We supply frames to companies that build six-rotor drones, which fit their own motors, electronics, battery and landing gear. They want a bare hexacopter frame that lifts heavy loads and comes apart for transport.

1. Payload hung below: 9 kg rated, 10 kg at most. Take-off mass up to 15 kg.
2. Propellers are 13-inch (330 mm), with at least 35 mm between neighbouring tips. Without them the frame stays within 950 mm across and 60 mm high, and stands on a bench unaided.
3. The bare frame weighs no more than 1.5 kg.
4. Motors are 4218 size, 540 KV, up to 48 mm across, with M3 screws on 19, 25 or 30 mm circles, or M4 on 30 mm. They turn at about 7,450 rpm in a loaded hover.
5. On the unloaded frame, all rotor axes stand upright within half a degree.
6. One arm comes off with a hand key while the others stay tight. A motor can be changed without losing its level.
7. Motor leads are protected on their way to the hub.
8. The hub takes a flight controller and a video transmitter, each with holes on a 20, 25.5 or 30.5 mm square. Builders must reach them with the arms left set.
9. A 19 mm wide camera on M2 side screws sits at the nose and tilts at least 30 degrees upward.
10. The tail takes an SMA aerial socket, two receiver aerial wires and three panel-mounted battery plugs (opening 10 × 22.5 mm, M2.5 screws 32.5 mm apart). The battery straps on top.
11. Use is outdoors, on damp ground. Screws must not shake loose, yet must bear repeated removal.
12. We expect 300 frames a year, at a middle price.
13. The maker is a small circuit-board and machining shop. It cannot cut carbon fibre, and this volume will not pay for moulds.

**Design reasoning**

**What 15 kg and 13 inches ask for**

In a hover at 15 kg each rotor lifts 15 × 9.81 / 6 = 24.5 N. In a hexagon, neighbouring motors stand one motor radius apart, so the radius must be at least 330 + 35 = 365 mm. I take 373.5 mm, or 747 mm across opposite motors, which leaves 43 mm between tips.

I put the arm's support at the mouth of its root clamp, 114 mm from the centre. The moment there is 24.5 N × 259.5 mm = 6.4 N m. About the clamp's middle, 96 mm out, it is 6.8 N m.

**Arms and hub: what the mass limit allows**

| Choice | Option | At the brief's limits | Result |
|---|---|---|---|
| Arm | Glass-epoxy strip, 38 mm wide | Needs 14 mm thickness to match the chosen tube's stiffness; about 260 g each over its free 260 mm, 1.6 kg for six | Too heavy |
| Arm | Aluminium tube, 25 × 1 mm | About 66 g each; adds some 130 g to the frame, and is as stiff as carbon | Too heavy and too stiff |
| Arm | Carbon tube, 25 mm outside, 23 mm inside | 37 g each; rings near 4,200 rpm, where a craft without its load hovers | Too stiff |
| Arm | Glass-fibre tube of the same size | 45 g each; rings near 2,900 rpm | Chosen, bought cut and drilled |
| Hub | One 2 mm plate | See below | Too springy |
| Hub | Two 2 mm plates, 30 mm apart | 6.8 N m / 30 mm = 230 N of push and pull | Chosen |
| Arm root | Half-shells squeezed between the hub plates | Slackening one arm slackens the hub | Fails the service need |
| Arm root | One-piece slit clamp | Grips by its own bolts | Chosen |

A single plate is about 90 mm wide per arm at the clamp's inner end. The 7.2 N m there bends it by 7,240 / (18,000 × 60) = 0.0067 rad per millimetre, so 10 mm of plate would tilt a motor almost 4 degrees.

The tube's section modulus is 424 mm³, so bending stress at the clamp's mouth is 6,360 / 424 = 15 MPa. The tube is ordered at 30 GPa along its length, and its tip then rises 0.9 mm.

**Letting go of one arm**

Each root clamp spaces the hub plates and is screwed to each by four M3 screws of its own. The top plate therefore lifts off while the arms stay gripped. Two bolts from below close the clamp's slit; their heads pass through the bottom plate and bear on the metal. A lock screw from above puts a 2 mm point through the tube wall, which clocks the arm and stops it pulling out. Slacken two bolts, remove one screw, and the arm slides out. All three take a 2.5 mm key.

The slit is 0.8 mm wide, as a glass tube gives enough for the motor bolts to close about 0.6 mm of it. When it shuts, the tube has been squeezed by about (0.8 − π × 0.05) / (π × 25) = 0.8%, however hard the bolt is driven.

**Getting six motors level**

Close pins at both ends of the tube would fix each mount at whatever angle the hole errors gave. I use a close hole at the root and 2.8 mm holes at the motor. Round a 1.96 mm point, these let the slack mount turn 0.42 / 12.5 rad, or 1.9 degrees, each way. The frame is laid upside down with its motor plates on level blocks, and then the mounts are pinched. Friction must hold the setting.

Two narrow clamps, at 44 mm centres, carry each motor plate. Four corner screws release the plate with its motor, while the clamps stay set. The motor plate is 3.2 mm thick because a 3 mm lock-screw head must lie below its face. The clamps rise 5.5 mm above the tube, which clears an M4 head and a narrow washer under the plate.

**Leads, camera, aerials and battery**

Motor leads drop through a loop in the motor plate, enter the open tube end and run through the 23 mm bore into the hub. A lip in the root clamp covers the tube's inner cut edge.

The outer edge, round which the leads bend, would cut them if it were bare. A nylon bush lines it with a rounded lip. The outer lock screw's point ends 18 − 8 = 10 mm from the tube's axis, and the bush's bore has a radius of 9.75 mm, so the point holds the bush and stays off the leads. The other two points stand 1.5 mm into the tube's bore. Against them, six 400 mm lengths of tough braided sleeve come with the frame, about 4 g each, to cover the leads from motor to hub.

Two upright plates, 19 mm apart, hold the camera near the nose edge, so that its lens clears the top plate. The aerial holder slides over the two tail standoffs. Its horn tips set the overall height of 50 mm. The battery plugs screw to press nuts in the top plate.

**Pieces for 300 frames a year**

| Piece | Count | Material | Process and what it asks |
|---|---|---|---|
| Top and bottom plates | 1 each | 2 mm FR4 glass-epoxy | Drilled and routed; rounded inside corners |
| Camera plate | 2 | 2 mm FR4 | Same; relieved tenon corners |
| Motor plate | 6 | 3.2 mm FR4 | Same |
| Lower plate | 6 | 2 mm FR4 | Same |
| Root clamp | 6 | Aluminium 6061-T6, anodised | Sawn from flat bar, milled in three set-ups, slit last |
| Motor clamp | 12 | Aluminium 6061-T6, anodised | Same |
| Aerial holder | 1 | PA12 | Printed from nylon powder; no supports |
| Tube bush | 6 | PA12 | Same; tumbled smooth |
| Arm tube | 6 | Roll-wrapped glass fibre | Bought, ground, cut to 323 mm and drilled |

Also bought are 92 M3 × 8 screws, 24 M3 × 25 bolts, 18 lock screws, four standoffs, six press nuts and six lengths of braided sleeve. The screws carry a nylon patch, which resists vibration and bears being undone.

**Building order**

1. Screw the root clamps and standoffs to the bottom plate.
2. Add the aerial holder and camera plates, then the top plate with its press nuts.
3. Build each arm aside, with its bush in and its mount slack.
4. Push the arm home, fit its lock screw and tighten its two root bolts.
5. Turn the frame over, level the motor plates and drive the twelve motor bolts.

**Check against the brief**

| Need | Verdict |
|---|---|
| 1. Payload and take-off mass | To be tested. Four strap slots beside the side root clamps take 98 / 4 = 25 N each in a hover; the loads at full thrust must be worked out too |
| 2. Tip gap, size, standing | Met: 43 mm against 35; 848 × 742 × 50 mm, within 950 and 60; stands on the screw heads under its mounts |
| 3. Mass | Met: clamps 0.58 + plates 0.35 + tubes 0.27 + the rest 0.2 = 1.4 kg, under 1.5 |
| 4. Motor fit | Met for all three screw circles: 3.2 mm slots from 19 to 30 mm, with 4.2 mm ends for M4. Open at the full 48 mm width, as the plate's screw heads leave only 48.3 mm, which play in their holes can use up; they must become countersunk |
| 4. Running speed | To be tested; the arm rings a third below the lighter hover, as worked out below |
| 5. Axes within half a degree | To be tested; I estimate 0.4 |
| 6. Arm and motor service | Met: three screws for an arm, once its leads are unplugged in the hub; four to lift a motor plate |
| 7. Leads | To be tested: they run inside the tube, with a bush over its outer edge and one screw point. The braided sleeve must withstand rubbing on the other two points |
| 8. Boards | Met: both sets of slots take 20 to 30.5 mm squares; the top plate has 28 screws to undo |
| 9. Camera | Met: 40 degrees upward against 30, with the camera's second screw above its pivot |
| 10. Aerials, plugs, battery | Met: 6.5 mm SMA hole, two 1.5 mm wire bores, three 10 × 22.5 mm openings with M2.5 nuts 32.5 mm apart, strap slots on top |
| 11. Damp and vibration | To be tested; the open hub does not keep rain off the boards. The frame's instructions must tell builders to give them a conformal coating, with plugs and pressure sensor masked, and to renew patched screws after about five removals, their usual life |
| 12. Price | Not costed; parts must be priced for 300 frames |
| 13. Shop limits | Met: no carbon cutting, no moulds; nylon prints must be bought in |

Open points, and the trade-offs I accept:

- **Arm vibration.** What flies home without its load is 15 − 10 = 5 kg, which hovers near 7,450 × √(5/15) = 4,300 rpm. With 0.3 kg at its tip, a carbon arm of 58 N/mm would ring near 70 Hz, or 4,200 rpm, in the midst of that hover. The glass arm has 58 × 30 / 64 = 27 N/mm and rings near 4,200 × √(27/58) = 2,900 rpm, a third below it. Quick descents bring the rotors closer to that speed. The arm's twist, with the motor above its axis, is still to be worked out. This needs testing first; if the arm rings in a hover, the tube's plies must change.
- **Payload position.** Hung from the middle of the bottom plate, 10 kg would sag it by an estimated 1 mm or more, under the flight controller. Loads belong on the four slots.
- **Arms are not interchangeable.** An arm returns to its own root clamp; a new one must be levelled again.
- **Tube wall at the mount.** The narrow clamps stress it to an estimated 125 MPa beside the lock hole, so their bolts get 0.4 N m, against 0.6 at the root. The tube's maker must confirm that the wall bears this, and a test that the grip outlasts creep.
- **Camera screws.** A hex key reaches them; a straight driver needs the front arms out.
- **Nylon aerial horns.** They are stiff, so their roots are made thick to bear a knock.

No frame should be sold until its lift and level, the arm's vibration, the hold of its screws and clamps, and the wear of its leads' sleeve have been tested.

design.py (build123d, millimetres) builds the pieces and their assembly, and ends with product, the parts list, where each made piece names the folder of its shop programs. Its other words: bodies: what moves as one, the first standing still; joins: how the copies of a body hold; joints: a tree, each at 0 in the pose drawn; after: joints that move first; holds_by: the pair that keeps a setting, or hand, or load; lifted: off the floor for this move; stops: copies that meet at the end of a range; order: each copy with the way it comes from, and how far; show: about six seconds of the product at work; comes_out: pulls right out; part_of: the larger machine; carries: the load of its use; yearly: how many are made in a year; spec: the ratings, loads, sizes and flows of such a product; drives: what moves each axis; tools: tool points with their payload; tolerances: datums, sizes and fits that matter, by piece.

FILE: design.py
"""Hexacopter frame: six removable glass-fibre tube arms in a two-plate hub, sold without motors or electronics."""

from math import cos, radians, sin, sqrt

from build123d import *


# Frame: the nose is at +y, the aerial holder at -y
WHEELBASE = 747
SPAN, DEPTH, HEIGHT = 848, 742, 50
ARMS = 6
ARM_STEP = 360 / ARMS
MOTOR_R = WHEELBASE / 2
GAP = 30  # between the hub plates
PLATE_T = 2  # top, bottom and camera plates
EDGE_R = 1.5  # small corners of routed plates

# Fasteners
M3, M3_PITCH, M3_CLEAR = 3, 0.5, 3.4
M3_HEAD_D, M3_HEAD_H, M3_KEY, M3_KEY_DEPTH, M3_CHAMFER = 5.5, 3, 2.5, 1.6, 0.3  # ISO 4762
M2_CLEAR = 2.2
HEAD_CLEAR_D = 6  # passes a screw's head
SCREW_L = 8  # plate screws and lock screws, tightened to 0.6 N m over their thread lock's running torque
THREAD_DEPTH, PILOT_DEPTH = 7.5, 9.5  # blind M3 holes
BOLT_L = 25  # pinches a clamp, at 0.6 N m in the hub and 0.4 at the motor, both over its thread lock's running torque
DOG_D, DOG_L, DOG_PLAY, DOG_CHAMFER = 2, 3, 0.04, 0.4  # plain point of a lock screw
STANDOFF_D, STANDOFF_CHAMFER = 6, 0.2
PRESS_NUT_THREAD, PRESS_NUT_PITCH = 2.5, 0.45
PRESS_NUT_SHANK_D = 4.2  # drawn at the size of its hole; the knurl stands to 4.7 and cuts its own way in
PRESS_NUT_SHANK_L, PRESS_NUT_D, PRESS_NUT_H = 1.5, 5.6, 1.5

# Tube clamps: one piece each, slit along one side and pinched from below
TUBE_D = 25  # seats are bored H8
CLAMP_W = 38
CLAMP_BOLT_PITCH = 31  # across the tube
CLAMP_SPLIT = 0.8  # three quarters close as a motor clamp grips, and it shuts before a bolt can crush the tube
LEAD_IN = 0.5
ROOT_R = 96  # hub centre to the lock screw
ROOT_SCREW_PITCH = 27  # along the tube
ROOT_HOLE_D = 24
ROOT_L, ROOT_LEAD_IN, ROOT_BOLT_PITCH = 36, 1, 11
SPIGOT_D = 23.6
SPIGOT_H, SPIGOT_CHAMFER = 1, 0.3
LOCK_BOSS_D = 6  # lengthens the lock screw's thread, under its head
KEY_L, KEY_W, KEY_X, KEY_PLAY = 28, 6, 2, 0.2  # aims the clamp in the bottom plate; off centre, so that it fits one way only
LIP_L, LIP_D = 1.8, 22  # stops the tube and covers its cut edge
MOTOR_CLAMP_L = 8
MOTOR_CLAMP_H = 36  # leaves 5.5 over the tube, for the head and washer of a motor's M4 screw
MOTOR_CLAMP_PITCH = 44
SCALLOP_D, SCALLOP_DEPTH = 8, 7  # room for such a head beside the clamp
ROOT_SCREW_HOLES = [(a * ROOT_SCREW_PITCH / 2, b * CLAMP_BOLT_PITCH / 2) for a, b in ((-1, -1), (1, -1), (1, 1), (-1, 1))]
ROOT_BOLT_HOLES = [(a * ROOT_BOLT_PITCH / 2, CLAMP_BOLT_PITCH / 2) for a in (-1, 1)]
BACK_HOLE, SLIT_HOLE = (0, -CLAMP_BOLT_PITCH / 2), (0, CLAMP_BOLT_PITCH / 2)  # of a motor clamp
ROOT_BOLT_DEPTH = BOLT_L + 3 * M3_PITCH  # to the end of its thread, from the clamp's underside
MOTOR_BOLT_DEPTH = ROOT_BOLT_DEPTH - PLATE_T
LOCK_SEAT = MOTOR_CLAMP_H / 2  # tube axis to the head of every lock screw

# Arm tube
TUBE_WALL, TUBE_CHAMFER = 1, 0.3
TUBE_PLAY = 0.05  # ground f9, to slide in a slack clamp
END_PLAY = 0.2  # the lock screw's point draws the tube so far off the lip
TUBE_OVERHANG = 3.5  # past the outer clamp, which thus grips clear of the cut end
LEVELLING_HOLE_D = 2.8  # round the points of a mount's lock screws, so that the slack mount can be turned level
TUBE_START = ROOT_R - ROOT_L / 2 + LIP_L + END_PLAY
TUBE_L = MOTOR_R + (MOTOR_CLAMP_PITCH + MOTOR_CLAMP_L) / 2 + TUBE_OVERHANG - TUBE_START
CLAMP_STATIONS = (MOTOR_R - MOTOR_CLAMP_PITCH / 2, MOTOR_R + MOTOR_CLAMP_PITCH / 2)
LOCK_HOLES = [r - TUBE_START for r in (ROOT_R, *CLAMP_STATIONS)]  # from the root end

# Tube bush: rounds the tube's outer edge for the motor's leads
BUSH_D, BUSH_BORE = 22.7, 19.5  # slides into the tube; its wall hides the outer lock screw's point, which holds it
BUSH_L, BUSH_LIP, BUSH_EDGE_R = 12, 3, 1.3

# Motor plate and lower plate
MOTOR_PLATE_T = 3.2  # stock sheet
MOUNT_HALF = 27  # motor axis to the square end of each plate
MOTOR_SEAT_D, SEAT_BLEND_R = 46, 15
TIP = SPAN / 2 - MOTOR_R
TIP_R, TIP_CORNER_R = 32, 13
LOOP_FROM, LOOP_TO, LOOP_W, LOOP_R = 28, 45, 26, 3.5
SHAFT_RELIEF_D = 9
MOTOR_SLOTS = 8
MOTOR_HOLES_FROM, MOTOR_HOLES_TO = 19, 30  # motor patterns 19, 25 and 30 across
MOTOR_SLOT_W, MOTOR_SLOT_END_D = 3.2, 4.2  # M3 along the slot, M4 at its end
LOWER_WINDOW_D = 36  # lightens the lower plate and lets air through to the motor

# Levels: the frame has no legs, and stands on the screw heads under its six mounts
MOUNT_UNDERSIDE_Z = M3_HEAD_H
TUBE_Z = MOUNT_UNDERSIDE_Z + PLATE_T + MOTOR_CLAMP_H / 2
MOTOR_FACE_Z = TUBE_Z + MOTOR_CLAMP_H / 2 + MOTOR_PLATE_T
CEILING_Z, DECK_Z = TUBE_Z + GAP / 2, TUBE_Z - GAP / 2
TOP_FACE_Z, UNDERSIDE_Z = CEILING_Z + PLATE_T, DECK_Z - PLATE_T
LOCK_Z = TUBE_Z + LOCK_SEAT

# Hub outline
LOBE_R, LOBE_W, LOBE_FLARE = 117, 35, 30
WAIST_R, WAIST_BLEND_R = 98, 45
SHOULDER_Y = 109
TAB_ROOT_W = 58.5
NOSE_Y, NOSE_W = 119, 56
NOSE_NOTCH_W, NOSE_NOTCH_Y = 6, 103
TAIL_Y, TAIL_W, TAIL_CORNER_R = -130, 54.5, 5
TAIL_NOTCH_W, TAIL_NOTCH_Y = 4, -104

# Hub openings
STACK_PITCH, STACK_LEAST_PITCH = 30.5, 20  # board patterns 30.5, 25.5 and 20 square
SLOT_W = 3.2
CENTRE_SLOT_L, CENTRE_SLOT_W = 31.5, 8
STRAP_L, STRAP_W = 30.5, 5.5
STRAP_Y, INNER_STRAP_X, OUTER_STRAP_X = 41, 18, 77
WIDE_SLOT_X, WIDE_SLOT_W, WIDE_SLOT_R = 31, 8.5, 2
LEAD_HOLE_X, LEAD_HOLE_D = 47, 21
CROSS_X, CROSS_Y = 55, 74.5
CROSS_FROM, CROSS_TO = 9.5, 16.5
NOSE_HOLE_Y, SMALL_HOLE_D = 115, 2.7
PLUG_PITCH, PLUG_Y, PLUG_SCREW_PITCH = 19.5, -105.5, 32.5
PLUG_L, PLUG_W = 22.5, 10  # for three panel-mounted battery plugs
TAIL_POST_PITCH, TAIL_POST_Y = 20, -125
WINDOW_SIDE, TAIL_WINDOW_SIDE = 17.5, 22  # edges of the bottom plate's windows, from the line midway between two arms
WINDOW_FROM, WINDOW_TO, WINDOW_X, WINDOW_R = 49, 79, 70, 4
BOTTOM_SLOT_L, BOTTOM_SLOT_W = 38, 9
BOTTOM_STRAP_L, BOTTOM_STRAP_Y = 26, 37  # short of the rim, which carries the payload
TRANSMITTER_Y = -72
STANDOFFS = [(-CROSS_X, 0), (CROSS_X, 0), (-TAIL_POST_PITCH / 2, TAIL_POST_Y), (TAIL_POST_PITCH / 2, TAIL_POST_Y)]
PLUGS = [(k * PLUG_PITCH, PLUG_Y) for k in (-1, 0, 1)]
PRESS_NUTS = [(x, y + side * PLUG_SCREW_PITCH / 2) for x, y in PLUGS for side in (-1, 1)]

# Camera plates
CAMERA_W = 19  # micro camera standard
CAMERA_Y = 106  # midway between the tenons
TENON_PITCH, TENON_L = 12, 6
TENON_PLAY = 0.3
RELIEF_W, RELIEF_L = 1.6, 4.4  # cross cuts that clear the corners of each mortise
CAMERA_PLATE_L, CAMERA_PLATE_BOW = 25, 3.5  # both edges bow forward
# The camera's lens clears the top plate, and its screws the root clamps: a hex key reaches them, and with the front arms out a straight driver
PIVOT_AHEAD = 11  # of the middle
SHOULDER_RELIEF_D = 2.2
CAMERA_TILT, TILT_SLOT_R = 40, 7  # the camera's second screw locks its tilt in an arc above or below the pivot
CAMERA_PLATE_X = (CAMERA_W + PLATE_T) / 2

# Aerial holder
SLEEVE_D, SLEEVE_PLAY, HOLDER_WEB_T, WEB_HOLE_D = 9.5, 0.6, 2.5, 10
SHELF_W, SHELF_REACH, SHELF_R = 20.5, 14.5, 1.5
SHELF_Z, SHELF_T = 21, 5
SMA_D, SMA_REACH = 6.5, 10  # SMA bulkhead socket; its plug clears the top plate's edge
SMA_FLATS, SMA_PANEL_T = 8.4, 2  # a channel keeps the socket's 8 mm hexagon from turning
HORN_ROOT_D = 5.8  # stouter at the root than a flexible horn, as nylon must bear a knock
HORN_TIP_D, HORN_X, HORN_REACH, HORN_SPLAY = 3.2, 7.3, 9.5, 19
HORN_BORE, HORN_RISE = 1.5, 42  # takes a receiver's aerial wire


def on_arm(angle, along, across=0):
    """The place in plan that lies along and across the line leaving the hub centre at this angle."""
    a = radians(angle)
    return along * cos(a) - across * sin(a), along * sin(a) + across * cos(a)


def rounded_outline(corners):
    """A sketch through corners (x, y, radius)."""
    with BuildSketch() as outline:
        Polygon(*[(x, y) for x, y, _ in corners], align=None)
        for x, y, radius in corners:
            fillet(outline.vertices().sort_by_distance((x, y, 0))[0], radius)
    return outline.sketch


def hub_outline():
    """Six flared lobes with a waist between them, and a notched tab at nose and tail."""
    half = LOBE_W / 2
    flank = (on_arm(-ARM_STEP / 2, LOBE_R, half)[0] - WAIST_R) / cos(radians(LOBE_FLARE + ARM_STEP / 2))
    foot = (LOBE_R - flank * cos(radians(LOBE_FLARE)), half + flank * sin(radians(LOBE_FLARE)))
    shoulder_x = (LOBE_R - SHOULDER_Y * sin(radians(ARM_STEP))) / cos(radians(ARM_STEP))
    root_x = TAB_ROOT_W / 2
    side = [
        (*on_arm(0, LOBE_R, half), EDGE_R),
        (*on_arm(0, *foot), WAIST_BLEND_R),
        (*on_arm(ARM_STEP, foot[0], -foot[1]), WAIST_BLEND_R),
        (*on_arm(ARM_STEP, LOBE_R, -half), EDGE_R),
        (shoulder_x, SHOULDER_Y, EDGE_R),
    ]
    nose = [
        (root_x + NOSE_NOTCH_W, SHOULDER_Y, EDGE_R),
        (root_x + NOSE_NOTCH_W, NOSE_NOTCH_Y, EDGE_R),
        (root_x, NOSE_NOTCH_Y, EDGE_R),
        (NOSE_W / 2, NOSE_Y, EDGE_R),
    ]
    tail = [
        (TAIL_W / 2, TAIL_Y, TAIL_CORNER_R),
        (root_x, TAIL_NOTCH_Y, EDGE_R),
        (root_x + TAIL_NOTCH_W, TAIL_NOTCH_Y, EDGE_R),
        (root_x + TAIL_NOTCH_W, -SHOULDER_Y, EDGE_R),
    ]
    right = tail + [(x, -y, r) for x, y, r in reversed(side)] + side + nose
    return rounded_outline(right + [(-x, y, r) for x, y, r in reversed(right)])


def hub_openings():
    """What both hub plates have in line: screw holes for the clamps and standoffs, and mortises."""
    mortise_l = TENON_L + TENON_PLAY
    with BuildSketch() as openings:
        with PolarLocations(ROOT_R, ARMS), Locations(*ROOT_SCREW_HOLES):
            Circle(M3_CLEAR / 2)
        with Locations(*STANDOFFS):
            Circle(M3_CLEAR / 2)
        with Locations((0, CAMERA_Y)), GridLocations(2 * CAMERA_PLATE_X, TENON_PITCH, 2, 2):
            Rectangle(PLATE_T + TENON_PLAY, mortise_l - RELIEF_W)
            with GridLocations(0, mortise_l - RELIEF_W, 1, 2):
                SlotOverall(RELIEF_L, RELIEF_W)
    return openings.sketch


def hub_windows():
    """Four windows of the bottom plate, between the arms and clear of the strap slots."""
    with BuildSketch() as windows:
        for angle, side, far_side in ((ARM_STEP / 2, -WINDOW_SIDE, WINDOW_SIDE), (-ARM_STEP / 2, -TAIL_WINDOW_SIDE, WINDOW_SIDE)):
            with Locations(Pos(*on_arm(angle, WINDOW_FROM, side)) * Rot(0, 0, angle)):
                Rectangle(WINDOW_TO - WINDOW_FROM, far_side - side, align=Align.MIN)
        split(bisect_by=Plane.YZ.offset(WINDOW_X), keep=Keep.BOTTOM)
        fillet(windows.vertices(), WINDOW_R)
        mirror(about=Plane.YZ)
    return windows.sketch


def make_top_plate():
    with BuildPart() as plate:
        extrude(hub_outline(), PLATE_T)
        extrude(hub_openings(), PLATE_T, mode=Mode.SUBTRACT)
        # Seats of the root clamps' spigots
        with BuildSketch():
            with PolarLocations(ROOT_R, ARMS):
                Circle(ROOT_HOLE_D / 2)
        extrude(amount=PLATE_T, mode=Mode.SUBTRACT)
        # Battery strap slots and lead holes
        with BuildSketch():
            SlotOverall(CENTRE_SLOT_L, CENTRE_SLOT_W, rotation=90)
            for x in (INNER_STRAP_X, OUTER_STRAP_X):
                with GridLocations(2 * x, 2 * STRAP_Y, 2, 2):
                    SlotOverall(STRAP_L, STRAP_W, rotation=90)
            with GridLocations(2 * WIDE_SLOT_X, 0, 2, 1):
                RectangleRounded(WIDE_SLOT_W, STRAP_L, WIDE_SLOT_R)
            with GridLocations(2 * LEAD_HOLE_X, 2 * STRAP_Y, 2, 2):
                Circle(LEAD_HOLE_D / 2)
        extrude(amount=PLATE_T, mode=Mode.SUBTRACT)
        # Board holes, and three crosses of slots for fittings
        with BuildSketch():
            with GridLocations(STACK_PITCH, STACK_PITCH, 2, 2):
                Circle(M3_CLEAR / 2)
            with Locations((-CROSS_X, 0), (CROSS_X, 0), (0, CROSS_Y)), PolarLocations((CROSS_FROM + CROSS_TO) / 2, 4):
                SlotCenterToCenter(CROSS_TO - CROSS_FROM, SLOT_W)
            with Locations((0, CROSS_Y), (-STACK_PITCH / 2, NOSE_HOLE_Y), (STACK_PITCH / 2, NOSE_HOLE_Y)):
                Circle(SMALL_HOLE_D / 2)
        extrude(amount=PLATE_T, mode=Mode.SUBTRACT)
        # Battery plug cut-outs, each between two press nuts
        with BuildSketch():
            with Locations(*PLUGS):
                SlotOverall(PLUG_L, PLUG_W, rotation=90)
                RectangleRounded(PLUG_W, PLUG_L / 2, EDGE_R, align=(Align.CENTER, Align.MAX))
            with Locations(*PRESS_NUTS):
                Circle(PRESS_NUT_SHANK_D / 2)
        extrude(amount=PLATE_T, mode=Mode.SUBTRACT)
    return plate.part


def make_bottom_plate():
    with BuildPart() as plate:
        extrude(hub_outline(), PLATE_T)
        extrude(hub_openings(), PLATE_T, mode=Mode.SUBTRACT)
        extrude(hub_windows(), PLATE_T, dir=(0, 0, 1), mode=Mode.SUBTRACT)
        # Keyways of the root clamps, and holes that let their bolts bear on the metal
        with BuildSketch():
            with PolarLocations(ROOT_R + KEY_X, ARMS):
                SlotOverall(KEY_L + KEY_PLAY, KEY_W + KEY_PLAY)
            with PolarLocations(ROOT_R, ARMS), Locations(*ROOT_BOLT_HOLES):
                Circle(HEAD_CLEAR_D / 2)
        extrude(amount=PLATE_T, mode=Mode.SUBTRACT)
        # Centre slot, and the payload's strap slots beside the root clamps
        with BuildSketch():
            SlotOverall(BOTTOM_SLOT_L, BOTTOM_SLOT_W, rotation=90)
            with GridLocations(2 * OUTER_STRAP_X, 2 * BOTTOM_STRAP_Y, 2, 2):
                SlotOverall(BOTTOM_STRAP_L, STRAP_W, rotation=90)
        extrude(amount=PLATE_T, mode=Mode.SUBTRACT)
        # Stations of the flight controller and the video transmitter
        near, far = STACK_LEAST_PITCH / sqrt(2), STACK_PITCH / sqrt(2)
        with BuildSketch():
            with Locations((0, 0), (0, TRANSMITTER_Y)), PolarLocations((near + far) / 2, 4, 45):
                SlotCenterToCenter(far - near, SLOT_W)
        extrude(amount=PLATE_T, mode=Mode.SUBTRACT)
    return plate.part


def make_camera_plate():
    """Lies flat, with the nose toward +x and the tenons along y, and stands either way up."""
    end, top = CAMERA_PLATE_L / 2, GAP / 2
    with BuildPart() as plate:
        with BuildSketch() as outline:
            with BuildLine():
                for x in (-end, end):
                    ThreePointArc((x, -top), (x + CAMERA_PLATE_BOW, 0), (x, top))
                for y in (-top, top):
                    Line((-end, y), (end, y))
            make_face()
            with GridLocations(TENON_PITCH, 0, 2, 1):
                Rectangle(TENON_L, GAP + 2 * PLATE_T)
                with GridLocations(TENON_L + SHOULDER_RELIEF_D, GAP, 2, 2):
                    Circle(SHOULDER_RELIEF_D / 2, mode=Mode.SUBTRACT)
            levels = outline.vertices().group_by(Axis.Y)
            chamfer(levels[0] + levels[-1], LEAD_IN)
            with Locations((PIVOT_AHEAD, 0)):
                Circle(M2_CLEAR / 2, mode=Mode.SUBTRACT)
            for side in (-1, 1):
                with BuildLine(mode=Mode.PRIVATE):
                    swing = CenterArc((PIVOT_AHEAD, 0), TILT_SLOT_R, side * 90, side * CAMERA_TILT)
                SlotArc(swing, M2_CLEAR, mode=Mode.SUBTRACT)
        extrude(amount=PLATE_T)
    return plate.part


def mount_outline(tip=None):
    """A strip as wide as the clamps that swells round the motor; with a tip, it runs on to a rounded end."""
    with BuildSketch() as outline:
        Rectangle(2 * MOUNT_HALF, CLAMP_W)
        if tip:
            with BuildSketch(mode=Mode.PRIVATE) as end:
                Rectangle(tip, CLAMP_W, align=(Align.MIN, Align.CENTER))
                with Locations((tip - TIP_R, 0)):
                    Circle(TIP_R, mode=Mode.INTERSECT)
                fillet(end.vertices().filter_by_position(Axis.X, MOUNT_HALF, tip - 1), TIP_CORNER_R)
            add(end.sketch)
        Circle(MOTOR_SEAT_D / 2)
        fillet([v for v in outline.vertices() if abs(abs(v.X) - MOUNT_HALF) < 0.01], EDGE_R)
        fillet([v for v in outline.vertices() if abs(v.X) < MOTOR_SEAT_D / 2 and abs(abs(v.Y) - CLAMP_W / 2) < 0.01], SEAT_BLEND_R)
    return outline.sketch


def make_motor_plate():
    """Lifts off after its four corner screws, to take a motor up to 48 across; the clamps stay set on the tube."""
    with BuildPart() as plate:
        extrude(mount_outline(TIP), MOTOR_PLATE_T)
        with BuildSketch():
            Circle(SHAFT_RELIEF_D / 2)
            # Keyhole slots for the motor's screws
            with PolarLocations((MOTOR_HOLES_FROM + MOTOR_HOLES_TO) / 4, MOTOR_SLOTS):
                SlotCenterToCenter((MOTOR_HOLES_TO - MOTOR_HOLES_FROM) / 2, MOTOR_SLOT_W)
            with PolarLocations(MOTOR_HOLES_TO / 2, MOTOR_SLOTS):
                Circle(MOTOR_SLOT_END_D / 2)
            with GridLocations(MOTOR_CLAMP_PITCH, CLAMP_BOLT_PITCH, 2, 2):
                Circle(M3_CLEAR / 2)
            # The lock screws' heads pilot the plate, and lie flush under the motor's base
            with GridLocations(MOTOR_CLAMP_PITCH, 0, 2, 1):
                Circle(HEAD_CLEAR_D / 2)
            # The motor's leads pass down through the loop into the tube's end
            with Locations(((LOOP_FROM + LOOP_TO) / 2, 0)):
                RectangleRounded(LOOP_TO - LOOP_FROM, LOOP_W, LOOP_R)
        extrude(amount=MOTOR_PLATE_T, mode=Mode.SUBTRACT)
    return plate.part


def make_lower_plate():
    with BuildPart() as plate:
        extrude(mount_outline(), PLATE_T)
        with BuildSketch():
            Circle(LOWER_WINDOW_D / 2)
            # A bolt and a mount screw under each clamp
            with GridLocations(MOTOR_CLAMP_PITCH, CLAMP_BOLT_PITCH, 2, 2):
                Circle(M3_CLEAR / 2)
        extrude(amount=PLATE_T, mode=Mode.SUBTRACT)
    return plate.part


def clamp_section(height):
    """A clamp of this height before it is bored, slit toward +y; the tube's axis is the x axis."""
    with BuildSketch(Plane.YZ) as section:
        Rectangle(CLAMP_W, height)
        Rectangle(CLAMP_W / 2, CLAMP_SPLIT, align=(Align.MIN, Align.CENTER), mode=Mode.SUBTRACT)
    return section.sketch


def on_top(height, places):
    """Where holes go down into a clamp of this height."""
    return [Pos(x, y, height / 2) for x, y in places]


def on_underside(height, places):
    """Where holes go up into it."""
    return [Pos(x, y, -height / 2) * Rot(180, 0, 0) for x, y in places]


def make_root_clamp():
    """Spaces the hub plates, which are screwed to it from either side; the arm leaves toward +x."""
    end, top, seat = ROOT_L / 2, GAP / 2, TUBE_D / 2
    with BuildPart() as clamp:
        extrude(clamp_section(GAP), end, both=True)
        # Spigot for the top plate, and key for the bottom plate
        with BuildSketch(Plane.XY.offset(top)):
            Circle(SPIGOT_D / 2)
        extrude(amount=SPIGOT_H)
        with BuildSketch(Plane.XY.offset(-top)):
            with Locations((KEY_X, 0)):
                SlotOverall(KEY_L, KEY_W)
        extrude(amount=-SPIGOT_H)
        levels = clamp.edges().group_by(Axis.Z)
        chamfer(levels[0] + levels[-1], SPIGOT_CHAMFER)
        with BuildSketch(Plane.XY.offset(top)):
            Circle(LOCK_BOSS_D / 2)
        extrude(amount=LOCK_SEAT - top)
        # Tube seat with its lip and lead-in
        with BuildSketch():
            Polygon((-end, 0), (end, 0), (end, seat + ROOT_LEAD_IN), (end - ROOT_LEAD_IN, seat),
                    (LIP_L - end, seat), (LIP_L - end, LIP_D / 2), (-end, LIP_D / 2), align=None)
        revolve(axis=Axis.X, mode=Mode.SUBTRACT)
        # Threads for the lock screw and for both plates' screws
        with Locations((0, 0, LOCK_SEAT)):
            Hole(M3 / 2, LOCK_SEAT)
        with Locations(*on_top(GAP, ROOT_SCREW_HOLES), *on_underside(GAP, ROOT_SCREW_HOLES)):
            CounterBoreHole((M3 - M3_PITCH) / 2, M3 / 2, THREAD_DEPTH, PILOT_DEPTH)
        # The bolts pass the lower jaw and draw on the upper
        with Locations(*on_underside(GAP, ROOT_BOLT_HOLES)):
            CounterBoreHole(M3 / 2, M3_CLEAR / 2, top, ROOT_BOLT_DEPTH)
            Hole((M3 - M3_PITCH) / 2)
    return clamp.part


def make_motor_clamp():
    """Carries the motor plate and the lower plate; the tube enters from -x."""
    end, top, seat = MOTOR_CLAMP_L / 2, MOTOR_CLAMP_H / 2, TUBE_D / 2
    with BuildPart() as clamp:
        extrude(clamp_section(MOTOR_CLAMP_H), end, both=True)
        # Tube seat with its lead-in
        with BuildSketch():
            Polygon((-end, 0), (end, 0), (end, seat), (LEAD_IN - end, seat), (-end, seat + LEAD_IN), align=None)
        revolve(axis=Axis.X, mode=Mode.SUBTRACT)
        # A scallop in each face, so that one clamp serves on either side of the motor
        with BuildSketch(Plane.XY.offset(top)):
            with GridLocations(MOTOR_CLAMP_PITCH - MOTOR_HOLES_TO, 0, 2, 1):
                Circle(SCALLOP_D / 2)
        extrude(amount=-SCALLOP_DEPTH, mode=Mode.SUBTRACT)
        # Threads for the lock screw and for both plates' screws
        with Locations((0, 0, LOCK_SEAT)):
            Hole(M3 / 2, LOCK_SEAT)
        with Locations(*on_top(MOTOR_CLAMP_H, [BACK_HOLE, SLIT_HOLE]), *on_underside(MOTOR_CLAMP_H, [BACK_HOLE])):
            CounterBoreHole((M3 - M3_PITCH) / 2, M3 / 2, THREAD_DEPTH, PILOT_DEPTH)
        # The bolt passes the lower jaw and draws on the upper
        with Locations(*on_underside(MOTOR_CLAMP_H, [SLIT_HOLE])):
            CounterBoreHole(M3 / 2, M3_CLEAR / 2, top, MOTOR_BOLT_DEPTH)
            Hole((M3 - M3_PITCH) / 2)
    return clamp.part


def make_arm_tube():
    with BuildPart() as tube:
        with BuildSketch(Plane.YZ):
            Circle((TUBE_D - TUBE_PLAY) / 2)
            Circle(TUBE_D / 2 - TUBE_WALL, mode=Mode.SUBTRACT)
        extrude(amount=TUBE_L)
        chamfer(tube.edges().filter_by(GeomType.CIRCLE), TUBE_CHAMFER)
        # Three holes in one line take the lock screws' points: a close one clocks the arm, two wider ones keep the mount on it
        at_root, *at_mount = [(x, 0, TUBE_D / 2) for x in LOCK_HOLES]
        with Locations(at_root):
            Hole(DOG_D / 2, TUBE_D / 2)
        with Locations(*at_mount):
            Hole(LEVELLING_HOLE_D / 2, TUBE_D / 2)
    return tube.part


def make_tube_bush():
    """Reaches into the tube toward -x; its lip bears on the tube's outer end."""
    with BuildPart() as bush:
        with BuildSketch():
            Polygon((-BUSH_L, BUSH_BORE / 2), (BUSH_LIP, BUSH_BORE / 2), (BUSH_LIP, TUBE_D / 2),
                    (0, TUBE_D / 2), (0, BUSH_D / 2), (-BUSH_L, BUSH_D / 2), align=None)
        revolve(axis=Axis.X)
        fillet(bush.edges().filter_by(GeomType.CIRCLE).group_by(Axis.X)[-1], BUSH_EDGE_R)
        chamfer(bush.edges().filter_by(GeomType.CIRCLE).group_by(Axis.X)[0], LEAD_IN)
        # Takes the outer lock screw's point
        with Locations((LOCK_HOLES[-1] - TUBE_L, 0, TUBE_D / 2)):
            Hole(LEVELLING_HOLE_D / 2, TUBE_D / 2)
    return bush.part


def make_aerial_holder():
    """Slides over the two tail standoffs and fills the gap between the hub plates."""
    rise, splay = radians(HORN_RISE), radians(HORN_SPLAY)
    horn_z = SHELF_Z + SHELF_T / 2
    horn_l = (HEIGHT - DECK_Z - horn_z - HORN_TIP_D / 2 * cos(rise)) / sin(rise)
    horns = [Plane((side * HORN_X, -HORN_REACH, horn_z), z_dir=(side * cos(rise) * sin(splay), -cos(rise) * cos(splay), sin(rise)))
             for side in (-1, 1)]
    with BuildPart() as holder:
        with BuildSketch():
            with GridLocations(TAIL_POST_PITCH, 0, 2, 1):
                Circle(SLEEVE_D / 2)
        extrude(amount=GAP)
        with BuildSketch():
            with Locations((0, -HOLDER_WEB_T)):
                Rectangle(TAIL_POST_PITCH, HOLDER_WEB_T)
        extrude(amount=SHELF_Z + SHELF_T)
        # The aerial leads come out of the hub through the web
        with BuildSketch(Plane.XZ):
            with Locations((0, SHELF_Z / 2)):
                Circle(WEB_HOLE_D / 2)
        extrude(amount=SLEEVE_D, mode=Mode.SUBTRACT)
        # Shelf for the video aerial's socket
        with BuildSketch(Plane.XY.offset(SHELF_Z)) as shelf:
            with Locations((0, -HOLDER_WEB_T)):
                Rectangle(SHELF_W, SHELF_REACH - HOLDER_WEB_T, align=(Align.CENTER, Align.MAX))
            fillet(shelf.vertices().group_by(Axis.Y)[0], SHELF_R)
            with Locations((0, -SMA_REACH)):
                Circle(SMA_D / 2, mode=Mode.SUBTRACT)
        extrude(amount=SHELF_T)
        with BuildSketch(Plane.XY.offset(SHELF_Z)):
            with Locations((0, -SHELF_REACH)):
                Rectangle(SMA_FLATS, SHELF_REACH - 2 * HOLDER_WEB_T, align=(Align.CENTER, Align.MIN))
        extrude(amount=SHELF_T - SMA_PANEL_T, mode=Mode.SUBTRACT)
        # Two horns spread the receiver's aerial wires
        with Locations(*horns):
            Cone(HORN_ROOT_D / 2, HORN_TIP_D / 2, horn_l, align=(Align.CENTER, Align.CENTER, Align.MIN))
        with Locations(*[horn.offset(horn_l) for horn in horns]):
            Hole(HORN_BORE / 2, horn_l + SHELF_T)
        with Locations((0, 0, GAP)), GridLocations(TAIL_POST_PITCH, 0, 2, 1):
            Hole((STANDOFF_D + SLEEVE_PLAY) / 2)
        mouths = [e for e in holder.edges().filter_by(GeomType.CIRCLE) if abs(2 * e.radius - STANDOFF_D - SLEEVE_PLAY) < 0.01]
        chamfer(mouths, LEAD_IN)
    return holder.part


def make_cap_screw(length):
    with BuildPart() as screw:
        Cylinder(M3_HEAD_D / 2, M3_HEAD_H, align=(Align.CENTER, Align.CENTER, Align.MIN))
        Cylinder(M3 / 2, length, align=(Align.CENTER, Align.CENTER, Align.MAX))
        levels = screw.edges().filter_by(GeomType.CIRCLE).group_by(Axis.Z)
        chamfer(levels[0] + levels[-1], M3_CHAMFER)
        with BuildSketch(Plane.XY.offset(M3_HEAD_H)):
            RegularPolygon(M3_KEY / 2, 6, major_radius=False)
        extrude(amount=-M3_KEY_DEPTH, mode=Mode.SUBTRACT)
    return screw.part


def make_lock_screw():
    """A cap screw that ends in a plain point; its thread stops short of the tube."""
    with BuildPart() as screw:
        add(make_cap_screw(SCREW_L - DOG_L))
        with BuildSketch():
            Circle((DOG_D - DOG_PLAY) / 2)
        extrude(amount=-SCREW_L)
        chamfer(screw.edges().group_by(Axis.Z)[0], DOG_CHAMFER)
    return screw.part


def make_standoff():
    with BuildPart() as standoff:
        Cylinder(STANDOFF_D / 2, GAP, align=(Align.CENTER, Align.CENTER, Align.MIN))
        Hole(M3 / 2)
        chamfer(standoff.edges().filter_by(GeomType.CIRCLE), STANDOFF_CHAMFER)
    return standoff.part


def make_press_nut():
    """The knurled shank points up from the face that bears on the plate."""
    with BuildPart() as nut:
        Cylinder(PRESS_NUT_D / 2, PRESS_NUT_H, align=(Align.CENTER, Align.CENTER, Align.MAX))
        Cylinder(PRESS_NUT_SHANK_D / 2, PRESS_NUT_SHANK_L, align=(Align.CENTER, Align.CENTER, Align.MIN))
        Hole(PRESS_NUT_THREAD / 2)
    return nut.part


# Places of the copies
ARM_ANGLES = [k * ARM_STEP for k in range(ARMS)]
ARM_PLACES = [Rot(0, 0, angle) for angle in ARM_ANGLES]
OVER = Rot(180, 0, 0)
SIDES = (-1, 1)
ROOT_CLAMPS = [arm * Pos(ROOT_R, 0) for arm in ARM_PLACES]
HUB_SCREWS = [place * Pos(x, y) for place in ROOT_CLAMPS for x, y in ROOT_SCREW_HOLES]
ROOT_BOLTS = [place * Pos(x, y, DECK_Z) for place in ROOT_CLAMPS for x, y in ROOT_BOLT_HOLES]
MOTOR_CLAMPS = [arm * Pos(r, 0) for arm in ARM_PLACES for r in CLAMP_STATIONS]

if __name__ == "__main__":
    top_plate, bottom_plate, camera_plate = make_top_plate(), make_bottom_plate(), make_camera_plate()
    motor_plate, lower_plate, arm_tube = make_motor_plate(), make_lower_plate(), make_arm_tube()
    root_clamp, motor_clamp, aerial_holder = make_root_clamp(), make_motor_clamp(), make_aerial_holder()
    screw, bolt, lock_screw = make_cap_screw(SCREW_L), make_cap_screw(BOLT_L), make_lock_screw()
    standoff, press_nut, tube_bush = make_standoff(), make_press_nut(), make_tube_bush()
    assembly = Compound(children=[
        Pos(0, 0, UNDERSIDE_Z) * bottom_plate,  # Bottom plate-1
        Pos(0, 0, CEILING_Z) * top_plate,  # Top plate-1
        *[Pos(x, y, CEILING_Z) * press_nut for x, y in PRESS_NUTS],  # Press nut
        *[Pos(x, y, DECK_Z) * standoff for x, y in STANDOFFS],  # Standoff
        *[Pos(x, y, UNDERSIDE_Z) * OVER * screw for x, y in STANDOFFS],  # Standoff screw, thread lock
        *[Pos(x, y, TOP_FACE_Z) * screw for x, y in STANDOFFS],  # Standoff screw, thread lock
        Pos(0, TAIL_POST_Y, DECK_Z) * aerial_holder,  # Aerial holder-1
        *[Pos(s * CAMERA_PLATE_X - PLATE_T / 2, CAMERA_Y, TUBE_Z) * Rot(0, 90, 90) * camera_plate for s in SIDES],  # Camera plate
        *[place * Pos(0, 0, TUBE_Z) * root_clamp for place in ROOT_CLAMPS],  # Root clamp
        *[place * Pos(0, 0, UNDERSIDE_Z) * OVER * screw for place in HUB_SCREWS],  # Hub screw, thread lock
        *[place * Pos(0, 0, TOP_FACE_Z) * screw for place in HUB_SCREWS],  # Hub screw, thread lock
        *[place * OVER * bolt for place in ROOT_BOLTS],  # Root bolt, thread lock
        *[arm * Pos(TUBE_START, 0, TUBE_Z) * arm_tube for arm in ARM_PLACES],  # Arm tube
        *[arm * Pos(TUBE_START + TUBE_L, 0, TUBE_Z) * tube_bush for arm in ARM_PLACES],  # Tube bush
        *[place * Pos(0, 0, TUBE_Z) * motor_clamp for place in MOTOR_CLAMPS],  # Motor clamp
        *[place * Pos(0, 0, LOCK_Z) * lock_screw for place in ROOT_CLAMPS + MOTOR_CLAMPS],  # Lock screw, thread lock
        *[arm * Pos(MOTOR_R, 0, MOTOR_FACE_Z - MOTOR_PLATE_T) * motor_plate for arm in ARM_PLACES],  # Motor plate
        *[arm * Pos(MOTOR_R, 0, MOUNT_UNDERSIDE_Z) * lower_plate for arm in ARM_PLACES],  # Lower plate
        *[place * Pos(x, y, MOTOR_FACE_Z) * screw for place in MOTOR_CLAMPS for x, y in (BACK_HOLE, SLIT_HOLE)],  # Plate screw, thread lock
        *[place * Pos(*BACK_HOLE, MOUNT_UNDERSIDE_Z) * OVER * screw for place in MOTOR_CLAMPS],  # Mount screw, thread lock
        *[place * Pos(*SLIT_HOLE, MOUNT_UNDERSIDE_Z) * OVER * bolt for place in MOTOR_CLAMPS],  # Motor bolt, thread lock
    ])


def copies(piece, count, group=0):
    """Names of the copies in one group of a piece, when its copies are counted off in groups of count."""
    return [f"{piece}-{group * count + n + 1}" for n in range(count)]


def from_above(names, travel=50):
    return {"put": names, "from": [0, 0, 1], "travel": travel}


def from_below(names, travel=30):
    return {"put": names, "from": [0, 0, -1], "travel": travel}


def arm_steps(k):
    """One arm with its motor mount, still slack on the tube. The motor plate comes last, as the buyer screws the motor to it first."""
    outward = [*on_arm(ARM_ANGLES[k], 1), 0]
    return [
        {"put": copies("Arm tube", 1, k)},
        *[{"put": [clamp], "from": outward, "travel": ARM_PULL} for clamp in copies("Motor clamp", 2, k)],
        {"put": copies("Tube bush", 1, k), "from": outward, "travel": ARM_PULL},
        from_above(copies("Lock screw, thread lock", 2, ARMS // 2 + k)),
        from_below(copies("Lower plate", 1, k)),
        from_below(copies("Mount screw, thread lock", 2, k)),
        from_above(copies("Motor plate", 1, k)),
        from_above(copies("Plate screw, thread lock", 4, k)),
    ]


def tapped(d, pitch, start, end):
    return {"male": False, "d": d, "pitch": pitch, "from": start, "to": end}


def all_joints(joint, value, count=ARMS):
    return {f"{joint} {k + 1}": value for k in range(count)}


UNSCREWED = 360 * SCREW_L / M3_PITCH  # the lock screw is out of its hole
SLACKENED = 360  # a turn back lets a root clamp spring open
BOLT_OUT = 360 * BOLT_L / M3_PITCH  # a root bolt is out of its hole
ARM_PULL = 60  # the tube is clear of its seat
LAMINATE = "FR4"  # woven glass-epoxy sheet, without copper
PLATE_COLOUR, LOWER_PLATE_COLOUR = "#8293b8", "#262932"
PLATE_FINISH = f"{PLATE_COLOUR} plastic"
SCREW_FINISH = "black zinc flake steel"
PLATE_SCREW = {"bought": f"ISO4762 M3x{SCREW_L}", "finish": SCREW_FINISH}
PINCH_BOLT = {"bought": f"ISO4762 M3x{BOLT_L}", "finish": SCREW_FINISH}
HUB_LOAD = 10 * 9.81  # greatest payload
ROTOR_THRUST = 15 * 9.81 / ARMS  # hover at the greatest take-off mass

# The frame is sold bare. Motors (4218, 540 KV), controllers, camera, wiring and the 6S battery are the buyer's, so it lists no drives or cables.
# Six 400 mm braided sleeves for the motor leads come loose with it: they are not drawn, but the mass below counts their 24 g.
product = {
    "name": "Hexacopter frame",
    "yearly": 300,
    "part_of": "hexacopter",
    "pieces": {
        "Top plate": {"folder": "top_plate", "material": LAMINATE, "finish": PLATE_FINISH},
        "Bottom plate": {"folder": "bottom_plate", "material": LAMINATE, "finish": PLATE_FINISH},
        "Camera plate": {"folder": "camera_plate", "material": LAMINATE, "finish": PLATE_FINISH},
        "Motor plate": {"folder": "motor_plate", "material": LAMINATE, "finish": PLATE_FINISH},
        "Lower plate": {"folder": "lower_plate", "material": LAMINATE, "finish": f"{LOWER_PLATE_COLOUR} plastic"},
        # Glass tube with lengthwise and hoop plies under a twill skin, which the tube's maker cuts and drills wet; carbon would ring in the lighter hover
        "Arm tube": {"bought": f"roll-wrapped glass fibre tube {TUBE_D} f9 x {TUBE_D - 2 * TUBE_WALL}, cut to {TUBE_L:g}, "
                               f"one hole {DOG_D} H9 and two of {LEVELLING_HOLE_D} in line within 0.1, 30 GPa lengthwise",
                     "material": "glass fibre", "finish": "#30333c plastic", "grams": 45},
        "Root clamp": {"folder": "root_clamp", "material": "aluminium 6061-T6", "finish": "#74829f anodised aluminium"},
        "Motor clamp": {"folder": "motor_clamp", "material": "aluminium 6061-T6", "finish": "#c4bfb4 anodised aluminium"},
        "Aerial holder": {"folder": "aerial_holder", "material": "PA12", "finish": "black plastic"},
        "Tube bush": {"folder": "tube_bush", "material": "PA12", "finish": "black plastic"},
        # Thread lock is a nylon patch on the screw, which bears being undone
        "Hub screw, thread lock": PLATE_SCREW,
        "Standoff screw, thread lock": PLATE_SCREW,
        "Mount screw, thread lock": PLATE_SCREW,
        "Plate screw, thread lock": PLATE_SCREW,
        "Root bolt, thread lock": PINCH_BOLT,
        "Motor bolt, thread lock": PINCH_BOLT,
        "Lock screw, thread lock": {"bought": f"socket cap screw M3 x {SCREW_L} with dog point {DOG_D} f9 x {DOG_L}", "material": "alloy steel 12.9",
                                    "finish": SCREW_FINISH, "grams": 0.8,
                                    "threads": [{"male": True, "d": M3, "pitch": M3_PITCH, "from": [0, 0, 0], "to": [0, 0, DOG_L - SCREW_L]}]},
        "Standoff": {"bought": "aluminium round spacer M3 x 30, threaded, outside 6", "material": "aluminium", "finish": "plain aluminium",
                     "grams": 1.8, "threads": [tapped(M3, M3_PITCH, [0, 0, 0], [0, 0, GAP])]},
        "Press nut": {"bought": "broaching nut M2.5 for laminate, knurled shank", "material": "stainless steel", "finish": "stainless steel",
                      "grams": 0.3, "threads": [tapped(PRESS_NUT_THREAD, PRESS_NUT_PITCH, [0, 0, -PRESS_NUT_H], [0, 0, PRESS_NUT_SHANK_L])]},
    },
    "bodies": {
        "hub": ["Bottom plate-1", "Top plate-1"],
        **{f"arm {k + 1}": [name for step in arm_steps(k) for name in step["put"]] + copies("Motor bolt, thread lock", 2, k) for k in range(ARMS)},
        **{f"lock screw {k + 1}": copies("Lock screw, thread lock", 1, k) for k in range(ARMS)},
        **{f"root bolt {n + 1}": copies("Root bolt, thread lock", 1, n) for n in range(len(ROOT_BOLTS))},
    },
    "drives": [],
    "joins": [
        *[[nut, "Top plate-1", "press"] for nut in copies("Press nut", len(PRESS_NUTS))],
        *[[clamp, f"Arm tube-{k + 1}", "clamp"] for k in range(ARMS) for clamp in copies("Motor clamp", 2, k)],
    ],
    # An arm comes off once its two root bolts are slack and its lock screw is out
    "joints": [
        *[{"name": f"pinch {n + 1}", "type": "screw", "on": "hub", "moves": f"root bolt {n + 1}", "at": list(place.position),
           "axis": [0, 0, -1], "pitch": M3_PITCH, "range": [0, BOLT_OUT], "comes_out": True, "lifted": True} for n, place in enumerate(ROOT_BOLTS)],
        *[{"name": f"lock {k + 1}", "type": "screw", "on": "hub", "moves": f"lock screw {k + 1}", "at": [*on_arm(angle, ROOT_R), LOCK_Z],
           "axis": [0, 0, 1], "pitch": M3_PITCH, "range": [0, UNSCREWED], "comes_out": True} for k, angle in enumerate(ARM_ANGLES)],
        *[{"name": f"arm release {k + 1}", "type": "slide", "on": "hub", "moves": f"arm {k + 1}", "at": [*on_arm(angle, ROOT_R), TUBE_Z],
           "axis": [*on_arm(angle, 1), 0], "range": [-END_PLAY, ARM_PULL], "comes_out": True,
           "after": {f"pinch {2 * k + 1}": SLACKENED, f"pinch {2 * k + 2}": SLACKENED, f"lock {k + 1}": UNSCREWED},
           "holds_by": [f"Root clamp-{k + 1}", f"Arm tube-{k + 1}"]} for k, angle in enumerate(ARM_ANGLES)],
    ],
    "stops": [{"joint": f"arm release {k + 1}", "at": -END_PLAY, "between": [f"Arm tube-{k + 1}", f"Root clamp-{k + 1}"]} for k in range(ARMS)],
    "order": [
        {"put": ["Bottom plate-1"]},
        *[step for k in range(ARMS) for step in (from_above(copies("Root clamp", 1, k)), from_below(copies("Hub screw, thread lock", 4, k)))],
        from_above(copies("Standoff", 4)),
        from_below(copies("Standoff screw, thread lock", 4)),
        from_above(["Aerial holder-1"]),
        from_above(copies("Camera plate", 2)),
        {"group": "lid", "steps": [{"put": ["Top plate-1"]}, from_below(copies("Press nut", len(PRESS_NUTS)))]},
        from_above(["@lid"]),
        from_above(copies("Hub screw, thread lock", len(HUB_SCREWS), 1)),
        from_above(copies("Standoff screw, thread lock", 4, 1)),
        *[step for k, angle in enumerate(ARM_ANGLES) for step in (
            {"group": f"arm {k + 1}", "steps": arm_steps(k)},
            {"put": [f"@arm {k + 1}"], "from": [*on_arm(angle, 1), 0], "travel": ARM_PULL},
            from_above(copies("Lock screw, thread lock", 1, k)),
            from_below(copies("Root bolt, thread lock", 2, k)))],
        # The frame lies upside down, with its six motor plates held flat on level blocks, while the mounts are pinched
        from_below(copies("Motor bolt, thread lock", len(MOTOR_CLAMPS))),
    ],
    "show": [
        {"move": all_joints("pinch", SLACKENED, len(ROOT_BOLTS)), "seconds": 0.5},
        {"move": all_joints("lock", UNSCREWED), "seconds": 1},
        {"move": all_joints("arm release", ARM_PULL), "seconds": 1.5},
        {"move": all_joints("arm release", 0), "seconds": 1.5},
        {"move": all_joints("lock", 0), "seconds": 1},
        {"move": all_joints("pinch", 0, len(ROOT_BOLTS)), "seconds": 0.5},
    ],
    # The payload hangs under the centre, on straps through the four slots beside the root clamps, or on longer hub screws
    "tools": [{"on": "Bottom plate-1", "at": [0, 0, UNDERSIDE_Z], "payload_kg": 9}],
    "carries": [{"on": ["Bottom plate-1"], "newtons": HUB_LOAD}],
    # Seats are gauged before they are slit; the lock screws' threads are placed from them, and keep a mount within its room for levelling
    "tolerances": {
        "Root clamp": {"general": "ISO 2768-mK", "datums": [[0, -CLAMP_BOLT_PITCH / 2, GAP / 2], [ROOT_L / 4, 0, TUBE_D / 2]],
                       "features": [{"at": [ROOT_L / 4, 0, TUBE_D / 2], "size": "H8", "position": 0.1},
                                    {"at": [0, 0, LOCK_SEAT - 1], "d": M3, "position": 0.1}]},
        "Motor clamp": {"general": "ISO 2768-mK", "datums": [[0, CLAMP_W / 4, MOTOR_CLAMP_H / 2], [0, 0, -TUBE_D / 2]],
                        "features": [{"at": [0, 0, -TUBE_D / 2], "size": "H8", "position": 0.1},
                                     {"at": [0, 0, LOCK_SEAT - 1], "d": M3, "position": 0.1}]},
    },
    "spec": {
        "size": [SPAN, DEPTH, HEIGHT],
        "grams": 1400,
        "use": "outdoor",
        "rpm": 7450,
        "mates": [["Bottom plate-1", f"holes {STACK_PITCH}"], ["Motor plate-1", f"PCD {MOTOR_HOLES_TO}"]],
        "loads": [
            *[{"on": plate, "newtons": ROTOR_THRUST, "way": [0, 0, 1], "at": [*on_arm(angle, MOTOR_R), MOTOR_FACE_Z]}
              for plate, angle in zip(copies("Motor plate", ARMS), ARM_ANGLES)],
            *[{"on": "Bottom plate-1", "newtons": HUB_LOAD / 4, "way": [0, 0, -1], "at": [a * (OUTER_STRAP_X + STRAP_W), b * BOTTOM_STRAP_Y, DECK_Z]}
              for a in SIDES for b in SIDES],
        ],
    },
}
